Subject: Damper actuator for our oil and gas burners

Hello,

We build oil and gas burners and need a mains-powered rotary actuator to turn the air damper, or on some models the fuel valve. We expect to take 30,000 a year.

The burner control powers one of three lines: closed, low fire or high fire. The actuator goes there, stops and reports arrival. Low fire must be reached from either side, within 5 degrees. We also need one free contact for the second fuel stage. The fitter sets every position on site with a screwdriver, without upsetting the others. With the power off he must be able to free the damper with a push of no more than 15 N, and turn it by hand.

Most dampers turn 90 degrees, which should take 15 to 25 s; some valves need 150. The stiffest damper takes 2 Nm, and must get it with the 230 V, 50 Hz supply 15% low. The linkage pulls sideways on the shaft with up to 100 N at the key. If power fails, the damper stays where it is.

Our coupling needs a 10 h8 shaft standing 20 mm out of the mounting face, with a 3 x 3.7 Woodruff key (DIN 6888) centred 13.5 mm out. The bracket stands off 6 mm on spacers. Its three M5 screws lie left of the shaft: one 40 mm away on the centre line, two 30 mm away and 13 mm above and below it. Two cables enter through PG9 glands without lock nuts.

There is room for 140 mm width, 105 mm height and 130 mm depth behind the face. Please stay under 1.1 kg. Our boiler houses are dry and run from 0 to 50 C, so IP40 is enough, but we ask for V-0 plastics wherever they carry or enclose live parts. It should last 100,000 strokes without service.

We aim to buy at about 45 euros. The maker builds small electromechanical controls. Assembly is by hand, with presses and screwdrivers and no shimming or hand fitting, and repeated parts must share one tool.

Regards,
Purchasing, burner division

The designer's answer:

**Torque from a small motor**

The job is slow and strong: 2 Nm, with a quarter turn in 15 to 25 s. A reversible synchronous motor suits it, because its speed follows the mains frequency and not the load. I take a bought one of 250 rpm and 0.018 Nm. The stroke time then allows a reduction between 250:1 and 417:1.

A worm would hold the damper by itself, which is tempting. But a self-locking worm returns about 0.4 of its input at best. With one spur mesh behind it, at the slowest permitted stroke, I get 18 x 417 x 0.4 x 0.9 = 2.7 Nm. I let motor torque fall with the square of the voltage, the cautious rule, so 15% low mains leaves 0.72 of that, 1.95 Nm. That misses before any wear.

Four spur meshes do better. With 10:46, 15:53, 13:55 and 10:50 teeth the ratio is 344:1, and 90 degrees takes 344 / 4 / 250 min = 20.6 s. At 0.9 per mesh the shaft gets 18 x 344 x 0.66 = 4.1 Nm, or 2.9 Nm at low mains. Holding without power is left to the motor's magnetic detent, multiplied by the train.

The customer's M5 pattern limits the last wheel. The nearest screws are 32.7 mm from the shaft, and an 11 mm boss round each leaves 27.2 mm. A 50-tooth wheel of module 1 has a tip radius of 25.6 mm, so it turns beside the bosses. The faster meshes use modules 0.5 and 0.6.

**Gears between two plates, switches behind them**

I could bore the bearing seats in the casting. Instead I put the gears between two 2.5 mm galvanised steel plates, each stamped and then reamed in one jig. The gear centres come from the jigs, so nobody adjusts a mesh on the line. The front plate sits in the housing on a dowel and four countersunk screws. The rear plate, the deck, stands on posts with two spring pins.

Position switches could sit on a side shaft, which would save depth, but another mesh would put its play between damper and switch. The 130 mm depth lets me run the output shaft straight back through the cam stack. The 36 mm motor stands beside the stack on the deck. The cover ends 116 mm behind the face.

The housing is a shallow aluminium die casting, parted from the cover at 23 mm. With the cover off, the fitter has terminals, cams and release open in front of him. An aluminium cover with the same 2 mm wall, about 95 cm3, would weigh some 150 g more than one in PC-ABS and use up the mass allowance. So the cover is moulded in a V-0 grade.

**The shaft and its load**

The shaft is stainless 303, ground to 9.98 mm and running in bought oil-filled bronze bushes of 10.02 mm bore. The front bush stands 4.5 mm out of the face, inside the bracket's 6 mm standoff. The bush centres are 32.5 mm apart and the key is 13 mm outside the front one, so a 100 N pull loads that bush with 140 N. The last mesh at full motor torque can add 113 N. Over 10 x 8 mm that is 3.2 MPa.

A 3 mm spring pin joins wheel and shaft. Its hole is the weakest section that carries the full torque: 4,060 Nmm / 145 mm3 = 28 MPa, before stress concentration. A cast post in a slot of the output wheel limits travel to 170 degrees, 5 beyond each end of a 160 degree scale.

The last three gears are wheel and pinion in one piece or a wheel on a hub, all in sintered steel. At 30,000 sets a year the press forms the teeth, and the output wheel's stop slot as well, which serves the price better than cutting teeth and joining separate gears. They must be hardened, which the model omits: I estimate contact pressures up to about 1,170 MPa in the last two meshes at full motor torque, still to be tested. The first gear carries little and is moulded in acetal.

**Five positions that do not disturb each other**

Closed and high fire each need one switch. One switch for low fire would stop the damper properly from one side only. I use two, tripping at 27 and 30 degrees: below the first the damper opens, above the second it closes, and between them it reports low fire. A relay on the board has to keep that command apart from the other two; the model doesn't show it, the terminals or the motor's capacitor yet. The free contact is the fifth switch.

Five identical cams, moulded in five colours, turn by friction. If they were stacked face to face, turning one would drag the next. So each sits on a scale ring that is pressed on the shaft's flat, and the six rings meet hub to hub. A wave washer presses each cam with 38 N, which gives about 38 x 0.2 x 10 mm x 2 faces = 0.15 Nm of grip. The cam's 3.5 mm rise takes the switch lever 1.3 mm past its trip and leaves 0.55 mm before its end.

**Freeing the damper**

Pressing a pin 4.5 mm slides the first gear along its axle. Its pinion leaves the second wheel by 1.5 mm, while its own wheel stays in the motor pinion. The return spring gives 1.24 N/mm from 2.5 mm of preload, so the push rises from 3.1 to 8.7 N. A quarter turn latches the pin behind a rib of the cam frame, and the shaft turns without the motor.

**Putting it together**

Once the housing has its deck pins and earth terminal, the front plate goes on with its bushes and axle. Then the shaft with its wheel, the third gear, the release spring and first gear, and the second gear drop in from behind. The deck closes the train and takes the motor. Rings, cams and washers follow, then a clip, the release pin, the cam frame and the pointer. The board slides in with its switches soldered on, and the cover takes two screws.

**Check against the request**

- Travel: met, 170 degrees against 150.
- Time: met, 20.6 s, within 15 to 25.
- Torque: met by calculation, 2.9 Nm at 15% low mains against 2.
- Side load: met, 3.2 MPa on the front bush, where slow-running sintered bronze takes about 10.
- Holding without power: to be tested, since it rests on the motor's detent. That must hold 2,000 / 344 = 5.8 Nmm, less friction, or a brake is needed.
- Low fire: met by the cam settings, a 3 degree band, of the 5 allowed, reached from both sides. The price is that two cams must be set as a pair.
- Three commands with reports: open until relay, terminals and capacitor are drawn, then to be tested on the first boards, since they rest on the relay and its wiring.
- Free contact and screwdriver setting: met, with the contact's terminals still to be drawn.
- Release: to be tested, 8.7 N plus friction, about 13 N in all because the pin presses 8 mm beside the axle. The teeth may need a small turn before they drop back into mesh.
- Size: met by the body, about 123 x 94 x 116 mm over the gland pad and foot, against 140 x 105 x 130. The glands stand out further, with 17 mm of width left, so I must ask whether the 140 includes them.
- Mass: met, 0.95 kg against 1.1, with 0.15 kg left for relay, terminals and capacitor.
- Shaft and M5 pattern: met, 9.98 mm within h8 (9.978 to 10), 20 mm out, M5 at 40 and 30/13 mm. The key's seat is cut 13.5 mm out, but the key must still be added to the model.
- PG9 entries: met, but the wall gives only about 4.4 mm of thread, some three turns, so the fitter must not overtighten.
- IP40: to be tested with both glands fitted. A lip overlaps the seam with 0.25 mm of play, up to 0.6 mm at the two screw corners, and no gasket.
- V-0: met for the cover, cam frame, switches and board; relay and terminals must follow.
- 0 to 50 C and 100,000 strokes: to be tested.
- Hand assembly and shared tools: met, with one tool for all cams and one for all rings.
- Price: not costed against the 45 euros; quotes are needed. Sintered gears, stamped plates, shared moulds and bought motor, bushes and switches serve it.

design.py (build123d, millimetres) builds the pieces and their assembly, and ends with product, the parts list, where each made piece names the folder of its shop programs. Its other words: bodies: what moves as one, the first standing still; joins: how the copies of a body hold; joints: a tree, each at 0 in the pose drawn; flexible: thin and springy; stops: copies that meet at the end of a range; couples: gears, screws, belts and cables; followers: pushed along until they touch; springs: their two ends; cables: drawn only; order: each copy with the way it comes from, and how far; show: about six seconds of the product at work; stands: false if it is held, hung or bolted down; mounted: what a wall, door or bench holds; part_of: the larger machine; yearly: how many are made in a year; spec: the ratings, loads, sizes and flows of such a product; turn: leaves its place by turning.

FILE: design.py
"""Part-turn burner damper actuator: 230 V, 2 Nm, 90 degrees in 21 s, five cam switches."""
from math import acos, asin, atan2, cos, degrees, pi, prod, radians, sin, tan

from build123d import *


def polar(radius, angle, centre=(0, 0)):
    return centre[0] + radius * cos(radians(angle)), centre[1] + radius * sin(radians(angle))


def bearing(start, end):
    return degrees(atan2(end[1] - start[1], end[0] - start[0]))


# Places are as seen on the shaft face: x to the right, y down, z into the unit.
AXIS = (0, 0)
DRAFT, CORE_DRAFT, BOSS_DRAFT = 1, 2, 3

# Housing and cover
WIDTH, HEIGHT, LENGTH = 122, 93, 116
CROWN, CORNER, EDGE = 2, 3, 1.5
PARTING, SEAM, LIP_TOP = 20.5, 23, 26
FLOOR, LIP_OUT, LIP_IN = 3.8, 2.25, 3.5
COVER_WALL, RECESS, RECESS_Z, RECESS_R = 2, (47, 35.5), 45, 3
COVER_EDGE, SEAM_EDGE = 1.2, 0.5
COVER_SCREWS = [(53, -40.7), (-53, 40.7)]
COLUMN_CORE, SHELF = (9, 4.3, 1.6), 2.5
LABEL_X, LABEL_Z, LABEL_T = (-55, 55), (3, 22), 0.1
PAD, PAD_TOP, PAD_START, PAD_LEAN, FOOT_LEAN = 0.8, -1, 2.5, 2.5, 1.8
ENTRY_Z, ENTRIES = 11.5, (7.5, 28)
ENTRY_D, ENTRY_DEPTH = 15.2, 9  # thread PG9, DIN 40430, 14 clear, for the fitter's glands, which grip cables of 4 to 8
MOUNTS, MOUNT_TOP = [(-40, 0), (-30, -13), (-30, 13)], 15  # M5, for the spacers of the burner's bracket
DIMPLES, DIMPLE_D, DIMPLE_DEPTH = [(-37, -8.5), (-37, 8.5)], 5, 1  # locating recesses
EARTH, EARTH_TOP = (-44, -26), 14
POST_D, RIB, BOSS_TOP, PLINTH = 6, 3, 7.5, 9.5
TAPS = {3: (2.5, 9, 11), 4: (3.3, 9, 11), 5: (4.2, 9.5, 12.5)}  # tap drill, thread depth, drill depth
DOWEL_HOLE = (2.8, 6.5, 8)  # drill, reamed depth, drill depth

# Bearing plates
SHEET, SEAT_Z, SEAT_GAP = 2.5, 2, 0.7
PLATE_Z = SEAT_Z - SHEET
PLATE_X, PLATE_Y, PLATE_R = (-23, 58), (-30, 30), 2
PLATE_SCREWS, SINK_D = [(0, -20), (0, 20), (42, -23), (42, 23)], 6.72
PLATE_DOWEL, SPARE_BUSH = (17, 24), (-10, -24.5)  # the spare bush carries nothing in this gear train
PIP, PIP_D, PIP_H = (26, -1), 6, 0.6
DECK_Z, DECK_X, DECK_Y, DECK_R = 29.5, (-28, 57), (-32, 41), 7
DECK_COLLAR = 1.2  # drawn round the tapped holes
DECK_TOP = DECK_Z + SHEET
DECK_SCREWS = [(51, -27), (-13, 36), (6, 36), (-22, -27)]
DECK_DOWELS = [(51, -20), (-20, 36)]
DOWEL_D, M3_CLEAR = 3, 3.4

# Oil-filled bushes: bore as fitted, seat, flange, length under the flange
SHAFT_BUSH, LARGE_BUSH, SMALL_BUSH = (10.02, 13, 16, 6.5), (4, 8, 10, SHEET), (3, 6, 8, SHEET)
FLANGE, TIGHT, LEAD_IN, JOURNAL_PLAY, END_PLAY = 1.5, 0.03, 0.3, 0.03, 0.25
HUB_Z, HUB_TOP = SEAT_Z + FLANGE + END_PLAY, DECK_Z - FLANGE - END_PLAY

# Gear train, greased, from the motor on: module, pinion teeth, wheel teeth
STAGES = [(0.5, 10, 46), (0.6, 15, 53), (0.6, 13, 55), (1, 10, 50)]
WHEEL_Z = [(19, 21.5), (24, 27), (14.25, 17.75), (8.25, 13.25)]
PRESSURE_ANGLE, SHIFT, PINION_ADDENDUM, BACKLASH = 20, 0.4, 0.85, 0.1
SPAN = [module * (pinion + wheel) / 2 for module, pinion, wheel in STAGES]
RATIO = prod(wheel / pinion for _, pinion, wheel in STAGES)
THIRD = polar(SPAN[3], -30)
SECOND = polar(SPAN[2], 47, THIRD)
FIRST = polar(SPAN[1], 135, SECOND)
MOTOR = polar(SPAN[0], 24, FIRST)
TRAIN = [MOTOR, FIRST, SECOND, THIRD, AXIS]
HUB_D, AXLE_L, WHEEL_BORE, HUB_FILLET, SECOND_Z, GEAR_TIGHT = 7, 32, 10, 1, 13.75, 0.015
AXLE_Z = (PLATE_Z + DECK_TOP - AXLE_L) / 2
# Arbors: nominal size, collar, the collar's ends, the ends of the gear's seat
LARGE_ARBOR = (LARGE_BUSH[0], 6, (WHEEL_Z[2][1], HUB_TOP), (HUB_Z, WHEEL_Z[2][1]))
SMALL_ARBOR = (SMALL_BUSH[0], 5, (HUB_Z, SECOND_Z), (SECOND_Z, HUB_TOP))
TRAVEL = (-5, 165)  # the hard stops lie 5 degrees outside the working range
STOP_R, STOP_ANGLE, STOP_PLAY = 16, 150, 0.8

# Output shaft
SHAFT_D, SHAFT_Z, SHAFT_TOP, SHAFT_CHAMFER = 9.98, -20, 105, 0.6  # 10 h8
KEY_Z, KEY_W, KEY_D, KEY_DEPTH = -13.5, 3, 10, 2.5  # seat for a Woodruff key DIN 6888 3 x 3.7
CROSS_PIN_Z, FLAT, STACK_Z = 19, 3.5, 39
GROOVE_D, GROOVE_W = 8, 1.05  # for a clip DIN 6799 8

# Motor
MOTOR_D, MOTOR_H, PILOT_D, PILOT_H, EAR_PITCH, EAR_ANGLE, EAR = 36, 24, 10, 1.5, 42, -50, 1
ROTOR_D, PINION_Z, PINION_L, MOTOR_NMM = 2, 15.5, 6.5, 18
MOTOR_SCREWS = [polar(side * EAR_PITCH / 2, EAR_ANGLE, MOTOR) for side in (1, -1)]

# Cam stack: trip angle, the side of it on which the switch is pressed, colour
# The damper stops at low fire between the trips of the rise cam and the low cam, from whichever side it comes.
CAMS = {"Valve cam": (60, 1, "black"), "Rise cam": (27, 1, "yellow"), "Low cam": (30, -1, "orange"),
        "Closed cam": (0, -1, "blue"), "High cam": (90, 1, "red")}
RING_D, RING_HUB, DISC, CAM_PLAY = 26, 14, 3, 0.25
SLIP, CRUSH, CRUSH_D, CRUSH_X = 0.25, 0.05, 1.6, 2.5
CAM_LOW, CAM_HIGH, LOBE, RAMP = 13.5, 17, 80, 20
TICK, TICK_DEPTH, TICK_STEP, NOTCH, NOTCHES = 0.5, 0.3, 10, 2.5, 12
CAM_PITCH = 3 * DISC
RING_Z = [STACK_Z + i * CAM_PITCH for i in range(len(CAMS) + 1)]
WAVE_D, WAVE_BORE, WAVE_T, WAVES, WAVE_FREE = 21, 15, 0.25, 3, 3.7  # gives 38 N between cam and ring
CLIP_Z = RING_Z[-1] + CAM_PITCH + 0.2
SCALE_ZERO, SCALE_SPAN, SCALE_R, POINTER_Z = 190, 160, 13.5, 98.5
GROOVES_Z = (CLIP_Z, POINTER_Z + DISC)

# Switches
SWITCH, SWITCH_X, PIN_HOLE = (20, 6.4, 9.5), -8, 1.3
SWITCH_PINS = [SWITCH_X + i * 7.5 for i in (-1, 0, 1)]
SWITCH_Z = [z + 1.5 * DISC for z in RING_Z[:-1]]
LEVER_L, LEVER_W, LEVER_T, LEVER_NOSE, LEVER_H = 16, 3.6, 0.3, 2, 10.3
NOSE_FREE, NOSE_TRIP, NOSE_DOWN, NOSE_END = 17, 13.6, 12.3, 11.75  # heights of the lever's nose over the board

# Cam frame and board
BOARD_Y, BOARD_T, BOARD_X, BOARD_Z, BOARD_R = CAM_HIGH + NOSE_DOWN, 1.6, (-41, 48), (33, 111), 1.5
BOARD_NOTCH = (18, DECK_TOP + MOTOR_H + 2)  # clears the motor
FRAME_X, FRAME_Y, FRAME_TOP, FRAME_END, FRAME_WALL = (-26, 16.5), BOARD_Y - 10, -19, 98, 2.5
FRAME_SCREWS, FRAME_BOSS, SCREW_PILOT, RUNNING_PLAY = [(x, BOARD_Y - 5) for x in (-14, 4)], 6.4, 2.6, 0.3
TERMINALS, MOTOR_TERMINALS, POLE = (-33.5, 86.5), (33.5, 97.5), 5.08
BOARD_SCREWS = [(x, z) for x in (-22.5, 13) for z in (37.5, 93)]

# Earth terminal
SADDLE, SADDLE_T, SADDLE_H, CLAMP_PLATE, M4_CLEAR = 11, 0.8, 4, (9, 9, 1), 4.3
LOCK_WASHER = (8, M4_CLEAR, 0.5)  # pressed flat, without its teeth

# Gear release
RELEASE, RELEASE_D, RELEASE_STROKE, RELEASE_END = polar(8, 205, FIRST), 4, 4.5, 111
WING_W, WING_T, COLLAR_D, COLLAR, LATCH_PLAY = 10, 2, 6, 2, 0.3
STOP_RIB, CATCH_RIB, RIB_W = 3.2, 0.5, 2.7
THRUST_WASHER = (7, 3.2, 0.5)
THRUST_Z = WHEEL_Z[0][0] - THRUST_WASHER[2]
RELEASE_SPRING = {"wire": 0.6, "outer": 4.8, "active_coils": 14, "free_length": 19, "fitted_length": THRUST_Z - SEAT_Z}

UP = (Align.CENTER, Align.CENTER, Align.MIN)
DOWN = (Align.CENTER, Align.CENTER, Align.MAX)
ENTRY_FACE = Pos(-WIDTH / 2 - PAD, 0) * Rot(0, 0, -PAD_LEAN)


def level(z):
    return Plane.XY.offset(z)


def panel(xs, ys, radius, grow=0):
    with BuildSketch() as sketch:
        with Locations((sum(xs) / 2, sum(ys) / 2)):
            RectangleRounded(xs[1] - xs[0] + 2 * grow, ys[1] - ys[0] + 2 * grow, radius + grow)
    return sketch.sketch


def discs(places, diameter):
    with BuildSketch() as sketch:
        with Locations(*places):
            Circle(diameter / 2)
    return sketch.sketch


def link(start, end, width):
    with BuildSketch() as sketch:
        SlotCenterPoint((Vector(start) + Vector(end)) / 2, end, width)
    return sketch.sketch


def prism(outline, start, end, taper=0, mode=Mode.ADD):
    """Extrudes an outline from one level to another in the part being built."""
    body = extrude(outline.moved(Pos(0, 0, start)), amount=abs(end - start), taper=taper, mode=Mode.PRIVATE)
    add(body if end > start else body.mirror(level(start)), mode=mode)


def section(inset=0):
    """The crowned outline of housing and cover."""
    x, y = WIDTH / 2 - CROWN - inset, HEIGHT / 2 - CROWN - inset
    with BuildSketch() as sketch:
        with BuildLine():
            for s in (1, -1):
                ThreePointArc((s * x, -s * y), (s * (x + CROWN), 0), (s * x, s * y))
                ThreePointArc((s * x, s * y), (0, s * (y + CROWN)), (-s * x, s * y))
        make_face()
        fillet(sketch.vertices(), max(CORNER - inset, 2))
    return sketch.sketch


def corners(grow=0):
    """The two opposite corners that take the cover screws."""
    with BuildSketch() as sketch:
        with PolarLocations(0, 2):
            add(panel((RECESS[0], WIDTH), (-HEIGHT, -RECESS[1]), RECESS_R, grow))
    return sketch.sketch


def teeth(module, count, shift, angle, addendum=1):
    """An involute outline with a tooth at the given angle."""
    alpha, pitch = radians(PRESSURE_ANGLE), module * count / 2
    base, tip, root = pitch * cos(alpha), pitch + module * (addendum + shift), pitch - module * (1.25 - shift)
    start = max(base, root + module / 4)
    at_base = (pi / 2 + 2 * shift * tan(alpha) - BACKLASH / module / 2) / count + tan(alpha) - alpha
    radii = [start + (tip - start) * i / 4 for i in range(5)]
    flank = [(r, degrees(at_base - tan(acos(min(base / r, 1))) + acos(min(base / r, 1)))) for r in radii]
    step = 360 / count
    with BuildSketch() as sketch:
        with BuildLine(mode=Mode.PRIVATE) as tooth:
            rise = Spline([polar(r, angle - half) for r, half in flank])
            fall = Spline([polar(r, angle + half) for r, half in reversed(flank)])
            ThreePointArc(rise @ 1, polar(tip, angle), fall @ 0)
            ThreePointArc(fall @ 1, polar(root, angle + step / 2), polar(start, angle + step - flank[0][1]))
        make_face([edge.rotate(Axis.Z, i * step) for i in range(count) for edge in tooth.edges()])
    return sketch.sketch


def pinion(stage):
    module, count, _ = STAGES[stage]
    return teeth(module, count, SHIFT, bearing(TRAIN[stage], TRAIN[stage + 1]), PINION_ADDENDUM)


def wheel(stage):
    module, _, count = STAGES[stage]
    return teeth(module, count, -SHIFT, bearing(TRAIN[stage + 1], TRAIN[stage]) + 180 / count)


def stop_slot():
    """The slot in the output wheel, whose ends meet the stop post."""
    slack = degrees(STOP_PLAY / 2 / STOP_R)
    with BuildSketch() as sketch:
        with BuildLine(mode=Mode.PRIVATE):
            arc = CenterArc(AXIS, STOP_R, STOP_ANGLE - TRAVEL[1] + slack, TRAVEL[1] - TRAVEL[0] - 2 * slack)
        SlotArc(arc, POST_D + STOP_PLAY)
    return sketch.sketch


def ribbed_bore(length):
    """Cuts a bore for the shaft's flat in the part being built, with three crush ribs that leave no play."""
    with BuildSketch(mode=Mode.PRIVATE) as bore:
        Circle((SHAFT_D + SLIP) / 2)
        with Locations((0, -FLAT - SLIP / 2)):
            Rectangle(SHAFT_D, SHAFT_D, align=(Align.CENTER, Align.MAX), mode=Mode.SUBTRACT)
    prism(bore.sketch, 0, length, DRAFT / 2, Mode.SUBTRACT)
    behind = CRUSH_D / 2 - CRUSH
    prism(discs([(0, SHAFT_D / 2 + behind), (-CRUSH_X, -FLAT - behind), (CRUSH_X, -FLAT - behind)], CRUSH_D), 0, length)


def trip_angle():
    """From the middle of a cam's lobe to the place on its ramp where the switch changes over."""
    normal = bearing(polar(CAM_LOW, LOBE + RAMP), polar(CAM_HIGH, LOBE)) + 90
    reach = CAM_HIGH * cos(radians(normal - LOBE)) + LEVER_NOSE
    return normal - degrees(acos(reach / (BOARD_Y - NOSE_TRIP + LEVER_NOSE)))


def blind_hole(diameter, drill, depth, drill_tip):
    """A tapped or reamed hole, down from z = 0."""
    point = drill / 2 * tan(radians(20))
    with BuildPart() as hole:
        Cylinder(diameter / 2, depth, align=DOWN)
        Cylinder(drill / 2, drill_tip - point, align=DOWN)
        with Locations((0, 0, -drill_tip)):
            Cone(0, drill / 2, point, align=UP)
    return hole.part


def windows():
    """Openings in the housing's floor for the bushes and axles."""
    with BuildSketch() as sketch:
        Polygon(THIRD, SECOND, FIRST, align=None)
        offset(amount=8)
        Circle(SHAFT_BUSH[2] / 2 + 1)
    return sketch.sketch


def housing_casting(stock=0):
    with BuildPart() as room:
        prism(section(LIP_IN), LIP_TOP, FLOOR, CORE_DRAFT)
        fillet(room.edges().group_by(Axis.Z)[0], 0.5)
        prism(corners(-1.8), FLOOR, LIP_TOP, DRAFT, Mode.SUBTRACT)
        # ribs from the deck posts and mounting bosses to the walls
        for places, angles, top in [(DECK_SCREWS, (0, 90, 90, -90), PARTING), (MOUNTS, (215, -90, 90), MOUNT_TOP - 1)]:
            for place, angle in zip(places, angles):
                prism(link(place, polar(HEIGHT / 2, angle, place), RIB), FLOOR, top, CORE_DRAFT, Mode.SUBTRACT)
    with BuildPart() as casting:
        prism(section(), PARTING, 0, DRAFT)
        fillet(casting.edges().group_by(Axis.Z)[0], EDGE)
        prism(section(), PARTING, SEAM, DRAFT)
        prism(section(LIP_OUT), SEAM, LIP_TOP, CORE_DRAFT)  # lip inside the cover
        prism(corners(1), LIP_TOP, SEAM, CORE_DRAFT, Mode.SUBTRACT)
        # gland pad and foot
        prism(panel((0, 6), (PAD_TOP, HEIGHT / 2 - CROWN + PAD), 1).moved(ENTRY_FACE), PARTING, PAD_START, DRAFT)
        foot = panel((CROWN + 0.5 - WIDTH / 2, 0), (-4, 0), 1).moved(Location((0, HEIGHT / 2 + PAD), FOOT_LEAN))
        prism(foot, PARTING, 0.5, DRAFT)
        add(room.part, mode=Mode.SUBTRACT)
        # deck posts, stop post on its plinth, and screw bosses
        with BuildSketch(mode=Mode.PRIVATE) as posts:
            add(discs(DECK_SCREWS[2:], POST_D + 0.9))
            for screw, dowel in zip(DECK_SCREWS, DECK_DOWELS):
                add(link(screw, dowel, POST_D + 0.9))
        prism(posts.sketch, FLOOR, DECK_Z + stock, DRAFT)
        stop = polar(STOP_R, STOP_ANGLE)
        prism(discs([stop], POST_D + 0.15), FLOOR, WHEEL_Z[3][1], DRAFT)
        prism(link(stop, MOUNTS[2], PLINTH), FLOOR, BOSS_TOP, BOSS_DRAFT)
        for place in MOUNTS[1:]:
            prism(link(MOUNTS[0], place, RIB), FLOOR, MOUNT_TOP - 1, CORE_DRAFT)
        for places, diameter, top in [(MOUNTS, 11, MOUNT_TOP), ([EARTH], 10, EARTH_TOP), ([*PLATE_SCREWS, PLATE_DOWEL], 7, BOSS_TOP), ([SPARE_BUSH], 12, 5.5)]:
            prism(discs(places, diameter), FLOOR, top, BOSS_DRAFT)
        # seat of the front plate, with room for its bushes
        prism(panel((PLATE_X[0], WIDTH), PLATE_Y, PLATE_R, SEAT_GAP), 0, SEAT_Z, CORE_DRAFT, Mode.SUBTRACT)
        prism(discs([SPARE_BUSH], SMALL_BUSH[2] + 1), SEAT_Z, FLOOR, CORE_DRAFT, Mode.SUBTRACT)
        prism(windows(), FLOOR, SEAT_Z, 5, Mode.SUBTRACT)
        prism(discs(DIMPLES, DIMPLE_D), 0, DIMPLE_DEPTH, 10, Mode.SUBTRACT)
    return casting.part


def make_housing():
    with BuildPart() as housing:
        add(housing_casting())
        prism(discs(PLATE_SCREWS, 3), SEAT_Z, BOSS_TOP, mode=Mode.SUBTRACT)
        prism(discs([PLATE_DOWEL], DOWEL_D), SEAT_Z, BOSS_TOP, mode=Mode.SUBTRACT)
        with Locations(*[Pos(place) * Rot(180, 0, 0) for place in MOUNTS]):
            add(blind_hole(5, *TAPS[5]), mode=Mode.SUBTRACT)
        with Locations(*[(*place, DECK_Z) for place in DECK_SCREWS], *[(*place, SEAM) for place in COVER_SCREWS]):
            add(blind_hole(3, *TAPS[3]), mode=Mode.SUBTRACT)
        with Locations((*EARTH, EARTH_TOP)):
            add(blind_hole(4, *TAPS[4]), mode=Mode.SUBTRACT)
        with Locations(*[(*place, DECK_Z) for place in DECK_DOWELS]):
            add(blind_hole(DOWEL_D, *DOWEL_HOLE), mode=Mode.SUBTRACT)
        with Locations(*[ENTRY_FACE * Pos(0, y, ENTRY_Z) for y in ENTRIES]):
            Cylinder(ENTRY_D / 2, 2 * ENTRY_DEPTH, rotation=(0, 90, 0), mode=Mode.SUBTRACT)
    return housing.part


def make_cover():
    with BuildPart() as room:
        prism(section(COVER_WALL), SEAM, LENGTH - COVER_WALL, DRAFT)
        fillet(room.edges().group_by(Axis.Z)[-1], 0.35)
        prism(corners(COVER_WALL), LENGTH, SEAM, DRAFT, Mode.SUBTRACT)
    with BuildPart() as cover:
        prism(section(), SEAM, LENGTH, DRAFT)
        prism(corners(), LENGTH, RECESS_Z, DRAFT, Mode.SUBTRACT)
        fillet(cover.edges(Select.NEW) + cover.edges().group_by(Axis.Z)[-1], COVER_EDGE)
        chamfer(cover.edges().group_by(Axis.Z)[0], SEAM_EDGE)
        add(room.part, mode=Mode.SUBTRACT)
        # screw columns, cored narrower than the screw heads
        with BuildSketch(level(SEAM)):
            with Locations(*COVER_SCREWS):
                RectangleRounded(*COLUMN_CORE)
        extrude(amount=RECESS_Z - SEAM - SHELF, taper=DRAFT, mode=Mode.SUBTRACT)
        prism(discs(COVER_SCREWS, M3_CLEAR), SEAM, RECESS_Z, mode=Mode.SUBTRACT)
    return cover.part


def make_label():
    with BuildPart() as label:
        for end in (0, SEAM):
            prism(section().moved(Pos(0, -LABEL_T)), PARTING, end, DRAFT)
            prism(section(), PARTING, end, DRAFT, Mode.SUBTRACT)
        with BuildSketch(Plane.XZ):
            add(panel(LABEL_X, LABEL_Z, 1))
        extrude(amount=HEIGHT, mode=Mode.INTERSECT)
    return label.part


BEARING_HOLES = [(AXIS, SHAFT_BUSH[1]), (THIRD, LARGE_BUSH[1]), (SECOND, SMALL_BUSH[1])]
PLATE_REAMED = BEARING_HOLES + [(SPARE_BUSH, SMALL_BUSH[1]), (FIRST, DOWEL_D - TIGHT), (PLATE_DOWEL, DOWEL_D - TIGHT)]
DECK_REAMED = BEARING_HOLES + [(MOTOR, PILOT_D + 0.05)] + [(place, DOWEL_D + 0.03) for place in [FIRST, *DECK_DOWELS]]
DECK_PUNCHED = [(RELEASE, RELEASE_D + RUNNING_PLAY)] + [(place, M3_CLEAR) for place in DECK_SCREWS]


def make_front_plate():
    with BuildPart() as plate:
        prism(panel(PLATE_X, PLATE_Y, PLATE_R), 0, SHEET)
        for place, diameter in PLATE_REAMED:
            with Locations(place):
                Hole(diameter / 2)
        with Locations(*[Pos(place) * Rot(180, 0, 0) for place in PLATE_SCREWS]):
            CounterSinkHole(M3_CLEAR / 2, SINK_D / 2, counter_sink_angle=90)
        # half-sheared pip
        prism(discs([PIP], PIP_D), SHEET, SHEET + PIP_H)
        prism(discs([PIP], PIP_D), 0, PIP_H, mode=Mode.SUBTRACT)
    return plate.part


def make_deck():
    with BuildPart() as deck:
        prism(panel(DECK_X, DECK_Y, DECK_R), 0, SHEET)
        for place, diameter in DECK_REAMED:
            with Locations(Pos(place) * Rot(180, 0, 0)):
                CounterSinkHole(diameter / 2, diameter / 2 + LEAD_IN, counter_sink_angle=90)
        for place, diameter in DECK_PUNCHED:
            with Locations(place):
                Hole(diameter / 2)
        prism(discs(MOTOR_SCREWS + FRAME_SCREWS, 3 + SHEET), 0, -DECK_COLLAR)
        with Locations(*MOTOR_SCREWS, *FRAME_SCREWS):
            Hole(3 / 2)
    return deck.part


def make_bush(bore, outside, flange, length):
    with BuildPart() as bush:
        Cylinder(flange / 2, FLANGE, align=DOWN)
        Cylinder((outside + TIGHT) / 2, length, align=UP)
        Hole(bore / 2)
        ends = bush.edges().filter_by(GeomType.CIRCLE).group_by(Axis.Z)
        chamfer(ends[0] + ends[-1], LEAD_IN)
    return bush.part


def make_shaft():
    with BuildPart() as shaft:
        prism(discs([AXIS], SHAFT_D), SHAFT_Z, SHAFT_TOP)
        chamfer(shaft.edges().filter_by(GeomType.CIRCLE), SHAFT_CHAMFER)
        with BuildSketch(*[level(z) for z in GROOVES_Z]):
            Circle(SHAFT_D)
            Circle(GROOVE_D / 2, mode=Mode.SUBTRACT)
        extrude(amount=GROOVE_W, mode=Mode.SUBTRACT)
        with Locations((0, -FLAT, STACK_Z)):
            Box(SHAFT_D, SHAFT_D, SHAFT_TOP, align=(Align.CENTER, Align.MAX, Align.MIN), mode=Mode.SUBTRACT)
        with Locations((KEY_DEPTH - (SHAFT_D + KEY_D) / 2, 0, KEY_Z)):
            Cylinder(KEY_D / 2, KEY_W, rotation=(90, 0, 0), mode=Mode.SUBTRACT)
        with Locations((0, 0, CROSS_PIN_Z)):
            Cylinder(DOWEL_D / 2, 2 * SHAFT_D, rotation=(90, 0, 0), mode=Mode.SUBTRACT)
    return shaft.part

def make_output_wheel():
    with BuildPart() as gear:
        prism(wheel(3), *WHEEL_Z[3])
        prism(stop_slot(), *WHEEL_Z[3], mode=Mode.SUBTRACT)
        prism(discs([AXIS], SHAFT_BUSH[2]), HUB_Z, HUB_TOP)
        fillet(gear.edges().filter_by(GeomType.CIRCLE).filter_by(lambda edge: edge.is_closed).sort_by(Axis.Z)[1:3], HUB_FILLET)
        Hole(WHEEL_BORE / 2)
        with Locations((0, 0, CROSS_PIN_Z)):
            Cylinder(DOWEL_D / 2, 2 * SHAFT_D, rotation=(90, 0, 0), mode=Mode.SUBTRACT)
    return gear.part


def arbor(size, collar, collar_z, seat_z):
    """The gear is pressed up to the collar; both are shut in between the bushes."""
    with BuildPart() as part:
        prism(discs([AXIS], size - JOURNAL_PLAY), AXLE_Z, AXLE_Z + AXLE_L)
        chamfer(part.edges().filter_by(GeomType.CIRCLE), LEAD_IN)
        prism(discs([AXIS], size + GEAR_TIGHT), *seat_z)
        prism(discs([AXIS], collar), *collar_z)
    return part.part


def make_large_arbor():
    return arbor(*LARGE_ARBOR)


def make_small_arbor():
    return arbor(*SMALL_ARBOR)


def make_third_gear():
    with BuildPart() as gear:
        prism(wheel(2), *WHEEL_Z[2])
        prism(pinion(3), HUB_Z, WHEEL_Z[2][0])
        Hole(LARGE_ARBOR[0] / 2)
    return gear.part


def make_second_gear():
    with BuildPart() as gear:
        prism(wheel(1), *WHEEL_Z[1])
        prism(pinion(2), SECOND_Z, WHEEL_Z[1][0])
        prism(discs([AXIS], HUB_D), WHEEL_Z[1][1], HUB_TOP)
        Hole(SMALL_ARBOR[0] / 2)
    return gear.part


def make_first_gear():  # when released, its pinion slides out of the second wheel and it stays with the motor
    with BuildPart() as gear:
        prism(wheel(0), *WHEEL_Z[0])
        prism(pinion(1), WHEEL_Z[0][1], WHEEL_Z[1][1])
        prism(discs([AXIS], HUB_D), WHEEL_Z[1][1], DECK_Z, DRAFT)
        Hole((DOWEL_D + 0.15) / 2)
    return gear.part


def make_release_pin():  # pushed in and turned a quarter, a lug drops behind the cam frame's catch rib
    wall = FRAME_END - FRAME_WALL - LATCH_PLAY
    with BuildPart() as pin:
        prism(discs([AXIS], RELEASE_D), WHEEL_Z[0][1], RELEASE_END)
        chamfer(pin.edges().sort_by(Axis.Z)[0], 1)
        for z in (DECK_TOP + RELEASE_STROKE, wall - STOP_RIB - COLLAR):
            prism(discs([AXIS], COLLAR_D), z, z + COLLAR)
        wings = panel((-WING_W / 2, WING_W / 2), (-WING_T / 2, WING_T / 2), 0.5)
        prism(wings, wall - STOP_RIB + 1, wall - CATCH_RIB + RELEASE_STROKE)
        prism(wings, FRAME_END + RELEASE_STROKE + 1, RELEASE_END)
    return pin.part


def make_scale_ring():  # pressed on hub to hub, so that setting one cam can't drag the next
    with BuildPart() as ring:
        with BuildSketch():
            Circle(RING_D / 2)
            with PolarLocations(RING_D / 2, 360 // TICK_STEP):
                Rectangle(2 * TICK_DEPTH, TICK, mode=Mode.SUBTRACT)
        extrude(amount=DISC)
        prism(discs([AXIS], RING_HUB), DISC, CAM_PITCH, DRAFT / 2)
        ribbed_bore(CAM_PITCH)
    return ring.part


def make_cam():
    with BuildPart() as cam:
        with BuildSketch():
            with BuildLine():
                lobe = CenterArc(AXIS, CAM_HIGH, -LOBE, 2 * LOBE)
                dwell = CenterArc(AXIS, CAM_LOW, LOBE + RAMP, 360 - 2 * (LOBE + RAMP))
                Line(lobe @ 1, dwell @ 0)
                Line(dwell @ 1, lobe @ 0)
            make_face()
        extrude(amount=DISC)
        Hole((RING_HUB + CAM_PLAY) / 2)
        # crown with notches for a screwdriver and a tick at each trip point
        with BuildSketch(level(DISC)):
            Circle(RING_D / 2)
            Circle(RING_D / 2 - 2, mode=Mode.SUBTRACT)
            with PolarLocations(RING_D / 2, NOTCHES, 180 / NOTCHES):
                Rectangle(6, NOTCH, mode=Mode.SUBTRACT)
            with PolarLocations(RING_D / 2, 2, -trip_angle(), 2 * trip_angle(), endpoint=True):
                Rectangle(2 * TICK_DEPTH, TICK, mode=Mode.SUBTRACT)
        extrude(amount=DISC - CAM_PLAY)
    return cam.part


def make_pointer():
    with BuildPart() as pointer:
        with BuildSketch():
            Circle(7.5)
            Polygon((0, -5), (13, -0.5), (13, 0.5), (0, 5), align=None, rotation=SCALE_ZERO)
        extrude(amount=DISC)
        ribbed_bore(DISC)
    return pointer.part


def frame_body():
    left, right = FRAME_X
    foot = Plane.XZ.offset(-BOARD_Y)
    with BuildPart() as frame:
        # end wall, which steadies the frame on the shaft
        with BuildSketch(foot):
            with Locations((0, FRAME_END)):
                Rectangle(-2 * left, 2 * FRAME_WALL + 0.4)
        extrude(amount=BOARD_Y - FRAME_TOP, taper=DRAFT / 2)
        fillet(frame.edges().filter_by(Axis.Z).group_by(Axis.Y)[0], 18)
        # rails and corner bosses that carry the board
        with BuildSketch(foot):
            with Locations((left, DECK_TOP - 1)):
                Rectangle(right - left, FRAME_END - DECK_TOP, align=Align.MIN)
        extrude(amount=BOARD_Y - FRAME_Y, taper=DRAFT / 2)
        split(bisect_by=level(DECK_TOP))
        split(bisect_by=level(FRAME_END), keep=Keep.BOTTOM)
        with BuildSketch(Plane.XZ.offset(-FRAME_Y)) as opening:
            add(panel((left + FRAME_WALL, right - FRAME_WALL), (DECK_TOP + FRAME_WALL, FRAME_END - 3), 1))
            with Locations(*BOARD_SCREWS):
                RectangleRounded(FRAME_BOSS, FRAME_BOSS, 0.6, mode=Mode.SUBTRACT)
                Circle(SCREW_PILOT / 2)
        extrude(amount=FRAME_Y - BOARD_Y, taper=DRAFT / 2, mode=Mode.SUBTRACT)
        # one rib ends the release pin's quarter turn both ways; the low one catches its lug
        lug = WING_T / 2 + 0.05
        for side, height in ((-1, STOP_RIB), (1, CATCH_RIB)):
            with BuildSketch(foot):
                with Locations((RELEASE[0] + side * (lug - 0.1 + RIB_W / 2), FRAME_END - 1)):
                    Rectangle(RIB_W, FRAME_WALL - 0.8 + height, align=(Align.CENTER, Align.MAX))
            extrude(amount=BOARD_Y - RELEASE[1] - lug, taper=DRAFT / 2)
    return frame.part


def make_cam_frame():
    with BuildPart() as frame:
        add(frame_body())
        prism(discs(FRAME_SCREWS, M3_CLEAR), DECK_TOP, DECK_TOP + 3, mode=Mode.SUBTRACT)
        # holes for the shaft and a screwdriver, and the release pin's keyhole
        with BuildSketch(level(FRAME_END)):
            Circle((SHAFT_D + RUNNING_PLAY) / 2)
            add(discs(FRAME_SCREWS, 6.5))
            with Locations(RELEASE):
                Rectangle(WING_W + 0.6, WING_T + 0.8)
        extrude(amount=-4, mode=Mode.SUBTRACT)
        prism(discs([RELEASE], RELEASE_D + RUNNING_PLAY), FRAME_END, FRAME_END - 7, mode=Mode.SUBTRACT)
        # position scale
        with BuildSketch(level(FRAME_END)):
            for step, length in ((TICK_STEP, 2), (3 * TICK_STEP, 3.5)):
                gaps = SCALE_SPAN // step
                with PolarLocations(SCALE_R + length / 2, gaps + 1, SCALE_ZERO, gaps * step, endpoint=True):
                    Rectangle(length, TICK)
        extrude(amount=-TICK_DEPTH, mode=Mode.SUBTRACT)
    return frame.part


def board_outline():
    with BuildSketch() as sketch:
        add(panel(BOARD_X, BOARD_Z, BOARD_R))
        with Locations(BOARD_NOTCH):
            Rectangle(WIDTH, LENGTH, align=(Align.MIN, Align.MAX), mode=Mode.SUBTRACT)
        fillet([v for v in sketch.vertices() if min(abs(v.X - BOARD_NOTCH[0]), abs(v.Y - BOARD_NOTCH[1])) < 0.1], BOARD_R)
    return sketch.sketch


def make_board():
    with BuildPart() as board:
        prism(board_outline(), 0, BOARD_T)
        with Locations(*BOARD_SCREWS):
            Hole(3.2 / 2)
        with Locations(*[(x, z) for x in SWITCH_PINS for z in SWITCH_Z]):
            Hole(PIN_HOLE / 2)
    return board.part


def make_earth_saddle():  # its sides keep a wire under the clamp plate on each side of the screw
    with BuildPart() as saddle:
        Box(SADDLE, CLAMP_PLATE[1], SADDLE_H, align=UP)
        with Locations((0, 0, SADDLE_T)):
            Box(SADDLE - 2 * SADDLE_T, SADDLE, SADDLE_H, align=UP, mode=Mode.SUBTRACT)
        Hole(M4_CLEAR / 2)
    return saddle.part


def make_clamp_plate():
    with BuildPart() as plate:
        Box(*CLAMP_PLATE, align=UP)
        Hole(M4_CLEAR / 2)
    return plate.part


def tube(outside, bore, length):
    with BuildPart() as part:
        Cylinder(outside / 2, length, align=UP)
        Hole(bore / 2)
    return part.part


def make_wave_spring():  # at its free height
    rise, turns = (WAVE_FREE - WAVE_T) / 2, range(0, 360, 10)
    with BuildPart() as spring:
        rims = [Edge.make_spline([Vector(*polar(size / 2, a), rise * cos(radians(WAVES * a)) - WAVE_T / 2) for a in turns], periodic=True)
                for size in (WAVE_BORE, WAVE_D)]
        add(Solid.extrude(Face.make_surface_from_curves(*rims), (0, 0, WAVE_T)))
    return spring.part


def make_release_spring():
    outer = RELEASE_SPRING["outer"]
    return tube(outer, outer - 2 * RELEASE_SPRING["wire"], RELEASE_SPRING["fitted_length"])


def make_motor():
    with BuildPart() as motor:
        with BuildSketch():
            SlotCenterToCenter(EAR_PITCH, 7)
            with GridLocations(EAR_PITCH, 0, 2, 1):
                Circle(M3_CLEAR / 2, mode=Mode.SUBTRACT)
        extrude(amount=EAR)
        Cylinder(MOTOR_D / 2, MOTOR_H, align=UP)
        Cylinder(PILOT_D / 2, PILOT_H, align=DOWN)
        prism(discs([AXIS], ROTOR_D + 0.05), -PILOT_H, MOTOR_H - 2, mode=Mode.SUBTRACT)
    return motor.part


def make_motor_rotor():  # sold with its pinion fitted
    with BuildPart() as rotor:
        prism(pinion(0), PINION_Z, PINION_Z + PINION_L)
        prism(discs([AXIS], ROTOR_D), PINION_Z + PINION_L, DECK_TOP + MOTOR_H - 2.1)
    return rotor.part


def make_switch():
    with BuildPart() as switch:
        with Locations((SWITCH_X, 0)):
            Box(*SWITCH, align=UP)
        with Locations((-LEVER_L, 0)):
            Box(1.5, LEVER_W, LEVER_H - 0.2, align=UP)
        prism(discs([(x, 0) for x in SWITCH_PINS], 1), 0, -3)
    return switch.part


def make_switch_lever():
    with BuildPart() as lever:
        with BuildSketch(Plane.XZ):
            with Locations((LEVER_L, 0)):
                Circle(LEVER_NOSE)
                Rectangle(2 * LEVER_L, LEVER_L, align=(Align.CENTER, Align.MAX), mode=Mode.SUBTRACT)
            Rectangle(LEVER_L, LEVER_T, align=(Align.MIN, Align.CENTER))
        extrude(amount=LEVER_W / 2, both=True)
    return lever.part


def make_spring_pin(length):  # as fitted; it is 3.4 across when free
    with BuildPart() as pin:
        add(tube(DOWEL_D, 1.8, length))
        Box(DOWEL_D, 0.2, length, align=(Align.MIN, Align.CENTER, Align.MIN), mode=Mode.SUBTRACT)
    return pin.part


def make_dowel(diameter, length):
    with BuildPart() as dowel:
        Cylinder(diameter / 2, length, align=UP)
        chamfer(dowel.edges().filter_by(GeomType.CIRCLE), diameter / 10)
    return dowel.part


def make_pan_screw(diameter, length, head, height):
    with BuildPart() as screw:
        Cylinder(head / 2, height, align=UP)
        fillet(screw.edges().sort_by(Axis.Z)[-1], height / 2)
        Cylinder(diameter / 2, length, align=DOWN)
        with Locations(Pos(0, 0, height), Pos(0, 0, height) * Rot(0, 0, 90)):
            Box(diameter, 0.7, height, mode=Mode.SUBTRACT)
    return screw.part


def make_plate_screw():
    with BuildPart() as screw:
        Cone(3 / 2, SINK_D / 2, (SINK_D - 3) / 2, align=DOWN)
        Cylinder(3 / 2, 8, align=DOWN)
        with BuildSketch():
            RegularPolygon(1, 6, major_radius=False)
        extrude(amount=-1.2, mode=Mode.SUBTRACT)
    return screw.part


def make_clip():
    with BuildPart() as clip:
        add(tube(16, GROOVE_D, 1))
        Box(GROOVE_D, 6.5, 2, align=(Align.MIN, Align.CENTER, Align.CENTER), mode=Mode.SUBTRACT)
    return clip.part


UNIT = Plane((0, 0, HEIGHT / 2 + PAD), x_dir=(0, 1, 0), z_dir=(-1, 0, 0))
FLIP, UPRIGHT = Rot(180, 0, 0), Rot(90, 0, 0)
BACK, FRONT, ABOVE, BELOW = [-1, 0, 0], [1, 0, 0], [0, 0, 1], [0, 0, -1]
CAM_TURN = [90 - side * trip_angle() - trip for trip, side, _ in CAMS.values()]
LEVER_PIVOT = (-LEVER_L, BOARD_Y - LEVER_H)
NOSES = (BOARD_Y - CAM_LOW, BOARD_Y - CAM_LOW, NOSE_DOWN, NOSE_TRIP, BOARD_Y - CAM_LOW)  # with the damper closed


def lever_turn(nose):
    return -degrees(asin((nose - LEVER_NOSE - LEVER_H) / LEVER_L))


def at(place=AXIS, z=0, turn=0):
    return UNIT.location * Pos(*place, z) * Rot(0, 0, turn)


def point(place, z):
    return list(at(place, z).position)


if __name__ == "__main__":
    shaft_bush, large_bush, small_bush = make_bush(*SHAFT_BUSH), make_bush(*LARGE_BUSH), make_bush(*SMALL_BUSH)
    cam, ring, switch, lever = make_cam(), make_scale_ring(), make_switch(), make_switch_lever()
    assembly = Compound(children=[
        at() * make_housing(),  # Housing-1
        at() * make_cover(),  # Cover-1
        at() * make_label(),  # Label-1
        at(z=PLATE_Z) * make_front_plate(),  # Front plate-1
        at(z=DECK_Z) * make_deck(),  # Deck-1
        at(AXIS, SEAT_Z) * FLIP * shaft_bush,  # Shaft bush-1
        at(AXIS, DECK_Z) * shaft_bush,  # Shaft bush-2
        at(THIRD, SEAT_Z) * FLIP * large_bush,  # Large bush-1
        at(THIRD, DECK_Z) * large_bush,  # Large bush-2
        at(SECOND, SEAT_Z) * FLIP * small_bush,  # Small bush-1
        at(SECOND, DECK_Z) * small_bush,  # Small bush-2
        at(SPARE_BUSH, SEAT_Z) * FLIP * small_bush,  # Small bush-3
        at() * make_shaft(),  # Shaft-1
        at() * make_output_wheel(),  # Output wheel-1
        at((0, 8), CROSS_PIN_Z) * UPRIGHT * make_spring_pin(16),  # Cross pin-1
        at(THIRD) * make_third_gear(),  # Third gear-1
        at(THIRD) * make_large_arbor(),  # Large arbor-1
        at(SECOND) * make_second_gear(),  # Second gear-1
        at(SECOND) * make_small_arbor(),  # Small arbor-1
        at(FIRST) * make_first_gear(),  # First gear-1
        at(FIRST, AXLE_Z) * make_dowel(DOWEL_D, AXLE_L),  # Axle-1
        at(FIRST, SEAT_Z) * make_release_spring(),  # Release spring-1
        at(FIRST, THRUST_Z) * tube(*THRUST_WASHER),  # Thrust washer-1
        at(RELEASE) * make_release_pin(),  # Release pin-1
        at(MOTOR, DECK_TOP, EAR_ANGLE) * make_motor(),  # Motor-1
        at(MOTOR) * make_motor_rotor(),  # Motor rotor-1
        *[at(z=z) * ring for z in RING_Z],  # Scale ring
        at(AXIS, RING_Z[0] + DISC, CAM_TURN[0]) * cam,  # Valve cam-1
        at(AXIS, RING_Z[1] + DISC, CAM_TURN[1]) * cam,  # Rise cam-1
        at(AXIS, RING_Z[2] + DISC, CAM_TURN[2]) * cam,  # Low cam-1
        at(AXIS, RING_Z[3] + DISC, CAM_TURN[3]) * cam,  # Closed cam-1
        at(AXIS, RING_Z[4] + DISC, CAM_TURN[4]) * cam,  # High cam-1
        *[at(z=z - DISC / 2) * make_wave_spring() for z in RING_Z[1:]],  # Wave spring
        *[at(AXIS, z, -90) * make_clip() for z in GROOVES_Z],  # Clip
        at() * make_cam_frame(),  # Cam frame-1
        at(z=POINTER_Z) * make_pointer(),  # Pointer-1
        at((0, BOARD_Y + BOARD_T)) * UPRIGHT * make_board(),  # Board-1
        *[at((0, BOARD_Y), z) * UPRIGHT * switch for z in SWITCH_Z],  # Switch
        *[at(LEVER_PIVOT, z, lever_turn(nose)) * UPRIGHT * lever for z, nose in zip(SWITCH_Z, NOSES)],  # Switch lever
        at(EARTH, EARTH_TOP) * make_earth_saddle(),  # Earth saddle-1
        at(EARTH, EARTH_TOP + SADDLE_T) * make_clamp_plate(),  # Clamp plate-1
        at(EARTH, EARTH_TOP + SADDLE_T + CLAMP_PLATE[2]) * tube(*LOCK_WASHER),  # Lock washer-1
        at(EARTH, EARTH_TOP + SADDLE_T + CLAMP_PLATE[2] + LOCK_WASHER[2]) * make_pan_screw(4, 10, 8, 3.1),  # Earth screw-1
        at(PLATE_DOWEL, PLATE_Z) * make_dowel(DOWEL_D, 8),  # Plate dowel-1
        *[at(place, DECK_TOP - 8) * make_spring_pin(8) for place in DECK_DOWELS],  # Dowel
        *[at(place, PLATE_Z) * FLIP * make_plate_screw() for place in PLATE_SCREWS],  # Plate screw
        *[at(place, DECK_TOP) * make_pan_screw(3, 10, 5.6, 2.4) for place in DECK_SCREWS],  # Deck screw
        *[at(place, DECK_TOP + EAR) * make_pan_screw(3, 5, 5.6, 2.4) for place in MOTOR_SCREWS],  # Motor screw
        *[at(place, DECK_TOP + FRAME_WALL + 0.05) * make_pan_screw(3, 6, 5.6, 2.4) for place in FRAME_SCREWS],  # Frame screw
        *[at((x, BOARD_Y + BOARD_T), z) * UPRIGHT * FLIP * make_pan_screw(2.9, 9.5, 5.5, 2.4) for x, z in BOARD_SCREWS],  # Board screw
        *[at(place, RECESS_Z) * make_pan_screw(3, 30, 5.6, 2.4) for place in COVER_SCREWS],  # Cover screw
    ])


def made(folder, material, finish):
    return {"folder": folder, "material": material, "finish": finish}


def copies(name, count):
    return [f"{name}-{i + 1}" for i in range(count)]


def put(names, way=BACK, travel=110):
    return {"put": names, "from": way, "travel": travel}


def hinge(name, place, z, on="frame", **more):
    return {"name": name, "type": "hinge", "on": on, "moves": name, "at": point(place, z), "axis": BACK, **more}


def mesh(stage, follows, drive, between):
    return {"follows": follows, "drive": drive, "ratio": -STAGES[stage][1] / STAGES[stage][2], "between": between}


def bought_bush(bore, outside, flange, length):
    name = f"oil-filled sintered bronze flanged bush {bore:.0f} x {outside} x {length + FLANGE:.0f}, flange {flange} x {FLANGE}"
    return {"bought": name, "material": "sintered bronze", "finish": "bronze"}


def motor_lead(number):
    """From the motor's back to its screw terminal."""
    place, z = (MOTOR[0] + 8 + 2 * number, MOTOR[1] - 3), MOTOR_TERMINALS[1] + number * POLE
    way = [(place, DECK_TOP + MOTOR_H, BACK), (place, z - 10, BACK), ((MOTOR_TERMINALS[0] + 4, BOARD_Y - 4), z, [0, -1, 0])]
    return [["frame", point(place, z), heading] for place, z, heading in way]


MOTOR_NAME = (f"reversible synchronous motor 230 V 50 Hz, 250 rpm, {MOTOR_NMM / 1000} Nm, input 5 W, impedance protected, "
              f"{MOTOR_D} x {MOTOR_H}, with pinion m0.5 z10 shifted +{SHIFT}")
SWITCH_NAME = "subminiature changeover microswitch 250 V 5 A, simulated roller lever"

product = {
    "name": "Burner damper rotary actuator",
    "yearly": 30000,
    "part_of": "oil or gas burner",
    "stands": False,
    "mounted": ["Housing-1"],
    "pieces": {
        "Housing": made("housing", "aluminium A380", "aluminium"),
        "Cover": made("cover", "PC-ABS V0", "#5f636e plastic"),
        "Front plate": made("front_plate", "galvanised steel DX51D", "zinc steel"),
        "Deck": made("deck", "galvanised steel DX51D", "zinc steel"),
        "Large arbor": made("large_arbor", "case-hardening steel 16MnCr5", "steel"),
        "Small arbor": made("small_arbor", "case-hardening steel 16MnCr5", "steel"),
        "Shaft": made("shaft", "stainless steel 303", "stainless steel"),
        "Output wheel": made("output_wheel", "sintered steel", "steel"),
        "Third gear": made("third_gear", "sintered steel", "steel"),
        "Second gear": made("second_gear", "sintered steel", "steel"),
        "First gear": made("first_gear", "acetal (POM)", "white plastic"),
        "Release pin": made("release_pin", "PBT-GF30 V0", "white plastic"),
        "Release spring": made("release_spring", "spring steel", "steel"),
        "Scale ring": made("scale_ring", "PBT-GF30 V0", "white plastic"),
        **{name: made("cam", "PA6-GF30 V0", f"{colour} plastic") for name, (_, _, colour) in CAMS.items()},
        "Cam frame": made("cam_frame", "PC-ABS V0", "grey plastic"),
        "Pointer": made("pointer", "acetal (POM)", "white plastic"),
        "Board": made("board", "FR4", "green plastic"),
        "Shaft bush": bought_bush(*SHAFT_BUSH),
        "Large bush": bought_bush(*LARGE_BUSH),
        "Small bush": bought_bush(*SMALL_BUSH),

        "Wave spring": {"bought": f"wave washer {WAVE_BORE} x {WAVE_D} x {WAVE_T}, free height {WAVE_FREE}", "material": "spring steel", "finish": "blackened steel", "flexible": True},
        "Earth saddle": {"bought": "U-washer for an M4 earth screw terminal, 2 x 2.5 mm2", "material": "brass C260", "finish": "tin"},
        "Clamp plate": {"bought": "square terminal clamping washer M4", "material": "steel", "finish": "zinc steel"},
        "Label": {"bought": "self-adhesive polyester label 110 x 19", "material": "PET", "finish": "white plastic", "grams": 0.3},
        "Motor": {"bought": MOTOR_NAME, "material": "steel", "finish": "zinc steel", "grams": 105},
        "Motor rotor": {"bought": MOTOR_NAME, "material": "steel", "finish": "steel"},
        "Switch": {"bought": SWITCH_NAME, "material": "PBT-GF30 V0", "finish": "black plastic", "grams": 2},
        "Switch lever": {"bought": SWITCH_NAME, "material": "stainless spring steel 301", "finish": "stainless steel"},
        "Axle": {"bought": "ISO2338 3x32"},
        "Plate dowel": {"bought": "ISO2338 3x8"},
        "Cross pin": {"bought": "slotted spring pin ISO 8752 3 x 16", "material": "spring steel", "finish": "steel"},
        "Dowel": {"bought": "slotted spring pin ISO 8752 3 x 8", "material": "spring steel", "finish": "zinc steel"},
        "Thrust washer": {"bought": "ISO7089 M3"},
        "Clip": {"bought": "DIN6799 8"},
        "Lock washer": {"bought": "serrated lock washer DIN 6798 A4.3", "material": "spring steel", "finish": "zinc steel"},
        # Plate, deck, motor and frame screws are bought with a thread-locking patch
        "Plate screw": {"bought": "ISO10642 M3x8", "finish": "zinc steel"},
        "Deck screw": {"bought": "ISO7045 M3x10"},
        "Motor screw": {"bought": "ISO7045 M3x5"},
        "Frame screw": {"bought": "ISO7045 M3x6"},
        "Earth screw": {"bought": "ISO7045 M4x10"},
        "Cover screw": {"bought": "ISO7045 M3x30"},
        "Board screw": {"bought": "TAPPING 2.9x9.5"},
    },
    "bodies": {
        "frame": ["Housing-1"],
        "motor": ["Motor rotor-1"],
        "first": ["First gear-1", "Thrust washer-1"],
        "second": ["Second gear-1", "Small arbor-1"],
        "third": ["Third gear-1", "Large arbor-1"],
        "shaft": ["Shaft-1", "Output wheel-1", "Cross pin-1", *copies("Scale ring", len(RING_Z)), *copies("Wave spring", len(CAMS)), *copies("Clip", 2), "Pointer-1"],
        "release": ["Release pin-1"],
        **{name.lower(): [f"{name}-1"] for name in CAMS},
        **{f"lever {i}": [f"Switch lever-{i}"] for i in range(1, len(CAMS) + 1)},
    },
    "joins": [
        *[[name, "Front plate-1", "press"] for name in ("Shaft bush-1", "Large bush-1", "Small bush-1", "Small bush-3", "Axle-1", "Plate dowel-1")],
        *[[name, "Deck-1", "press"] for name in ("Shaft bush-2", "Large bush-2", "Small bush-2", "Dowel-1", "Dowel-2")],
        *[[name, "Housing-1", "press"] for name in copies("Dowel", 2)],
        ["Cross pin-1", "Shaft-1", "press"],
        ["Cross pin-1", "Output wheel-1", "press"],
        ["Large arbor-1", "Third gear-1", "press"],
        ["Small arbor-1", "Second gear-1", "press"],
        *[[name, "Shaft-1", "press"] for name in (*copies("Scale ring", len(RING_Z)), "Pointer-1")],
        ["Label-1", "Housing-1", "glue"],
        *[[name, "Board-1", "solder"] for name in copies("Switch", len(CAMS))],
    ],
    "joints": [
        hinge("motor", MOTOR, DECK_TOP, range=[end * RATIO for end in TRAVEL]),
        hinge("first", FIRST, WHEEL_Z[0][0], type="turn-slide", range={"slide": [-RELEASE_STROKE, 0]}),
        hinge("second", SECOND, HUB_Z),
        hinge("third", THIRD, HUB_Z),
        hinge("shaft", AXIS, HUB_Z, range=TRAVEL),
        hinge("release", RELEASE, DECK_TOP, type="turn-slide", range={"slide": [-RELEASE_STROKE, 0], "turn": [0, 90]}, after={"release.slide": -RELEASE_STROKE}),
        *[hinge(name.lower(), AXIS, RING_Z[i] + DISC, "shaft", holds_by=[f"Wave spring-{i + 1}", f"{name}-1"]) for i, name in enumerate(CAMS)],
        *[hinge(f"lever {i + 1}", LEVER_PIVOT, z, range=[lever_turn(end) - lever_turn(nose) for end in (NOSE_FREE, NOSE_END)])
          for i, (z, nose) in enumerate(zip(SWITCH_Z, NOSES))],
    ],
    "stops": [
        *[{"joint": "shaft", "at": end, "between": ["Output wheel-1", "Housing-1"]} for end in TRAVEL],
        {"joint": "release.slide", "at": -RELEASE_STROKE, "between": ["Release pin-1", "Deck-1"]},
        *[{"joint": "release.turn", "at": end, "between": ["Release pin-1", "Cam frame-1"]} for end in (0, 90)],
    ],
    "couples": [
        mesh(0, "first.turn", "motor", ["First gear-1", "Motor rotor-1"]),
        mesh(1, "second", "first.turn", ["Second gear-1", "First gear-1"]),  # out of mesh while the release is pushed in
        mesh(2, "third", "second", ["Third gear-1", "Second gear-1"]),
        mesh(3, "shaft", "third", ["Output wheel-1", "Third gear-1"]),
    ],
    "followers": [
        {"joint": "first.slide", "between": ["First gear-1", "Release pin-1"], "toward": 1},
        *[{"joint": f"lever {i}", "between": [f"Switch lever-{i}", f"{name}-1"], "toward": -1} for i, name in enumerate(CAMS, 1)],
    ],
    "springs": [{"copy": "Release spring-1", "from": ["frame", point(FIRST, SEAT_Z)], "to": ["first", point(FIRST, THRUST_Z)]}],
    "cables": [{"d": 1.3, "finish": f"{colour} plastic", "through": motor_lead(i)} for i, colour in enumerate(("blue", "red", "black"))],
    "order": [
        {"put": ["Housing-1"]},
        put(["Dowel-1", "Dowel-2", "Earth saddle-1"]),
        put(["Clamp plate-1"]),
        put(["Lock washer-1"]),
        put(["Earth screw-1"]),
        {"group": "front", "steps": [{"put": ["Front plate-1"]}, put(["Shaft bush-1", "Large bush-1", "Small bush-1", "Small bush-3", "Axle-1", "Plate dowel-1"])]},
        put(["@front"], FRONT),
        put(copies("Plate screw", 4), FRONT),
        {"group": "output", "steps": [{"put": ["Shaft-1"]}, put(["Output wheel-1"], FRONT), put(["Cross pin-1"], ABOVE)]},
        put(["@output"]),
        {"group": "third", "steps": [{"put": ["Large arbor-1"]}, put(["Third gear-1"], FRONT)]},
        put(["@third"]),
        put(["Release spring-1"]),
        put(["Thrust washer-1"]),
        put(["First gear-1"]),
        {"group": "second", "steps": [{"put": ["Small arbor-1"]}, put(["Second gear-1"])]},
        put(["@second"]),
        {"group": "deck", "steps": [{"put": ["Deck-1"]}, put(["Shaft bush-2", "Large bush-2", "Small bush-2"], FRONT)]},
        put(["@deck"]),
        put(copies("Deck screw", 4)),
        put(["Motor-1", "Motor rotor-1"]),
        put(copies("Motor screw", 2)),
        put(["Scale ring-1"]),
        *[put([copy]) for i, name in enumerate(CAMS, 1) for copy in (f"{name}-1", f"Wave spring-{i}", f"Scale ring-{i + 1}")],
        put(["Clip-1"], BELOW),
        put(["Release pin-1"]),
        put(["Cam frame-1"]),
        put(copies("Frame screw", 2)),
        put(["Pointer-1"]),
        put(["Clip-2"], BELOW),
        {"group": "board", "steps": [{"put": ["Board-1"]}, *[put([f"Switch-{i}", f"Switch lever-{i}"], ABOVE, 20) for i in range(1, len(CAMS) + 1)]]},
        {"put": ["@board"], "path": [[0, 0, -2], [-2, 0, 0], [0, 0, -60]]},
        put(copies("Board screw", 4), BELOW),
        put(["Cover-1"]),
        put(copies("Cover screw", 2)),
        put(["Label-1"], ABOVE, 20),
    ],
    "show": [
        {"move": {"motor": 90 * RATIO}, "seconds": 3, "steady": True},
        {"move": {"motor": 30 * RATIO}, "seconds": 2, "steady": True},
        {"move": {"motor": 0}, "seconds": 1, "steady": True},
    ],
    "spec": {
        "size": [LENGTH - SHAFT_Z, WIDTH, HEIGHT], "grams": 950, "mates": [["Housing-1", "M5"]], "volts": 230, "watts": 6,
        "ip": 40,  # once the fitter's glands fill both entries
        "work": [{"drive": "motor", "by": "motor", "out": "shaft", "travel": TRAVEL[1] - TRAVEL[0], "newtons": 2000, "rated": MOTOR_NMM}],
        "loads": [{"joint": "shaft", "newton_metres": 2}, {"on": "Shaft-1", "newtons": 100, "way": BELOW, "at": point(AXIS, KEY_Z)}],
    },
}
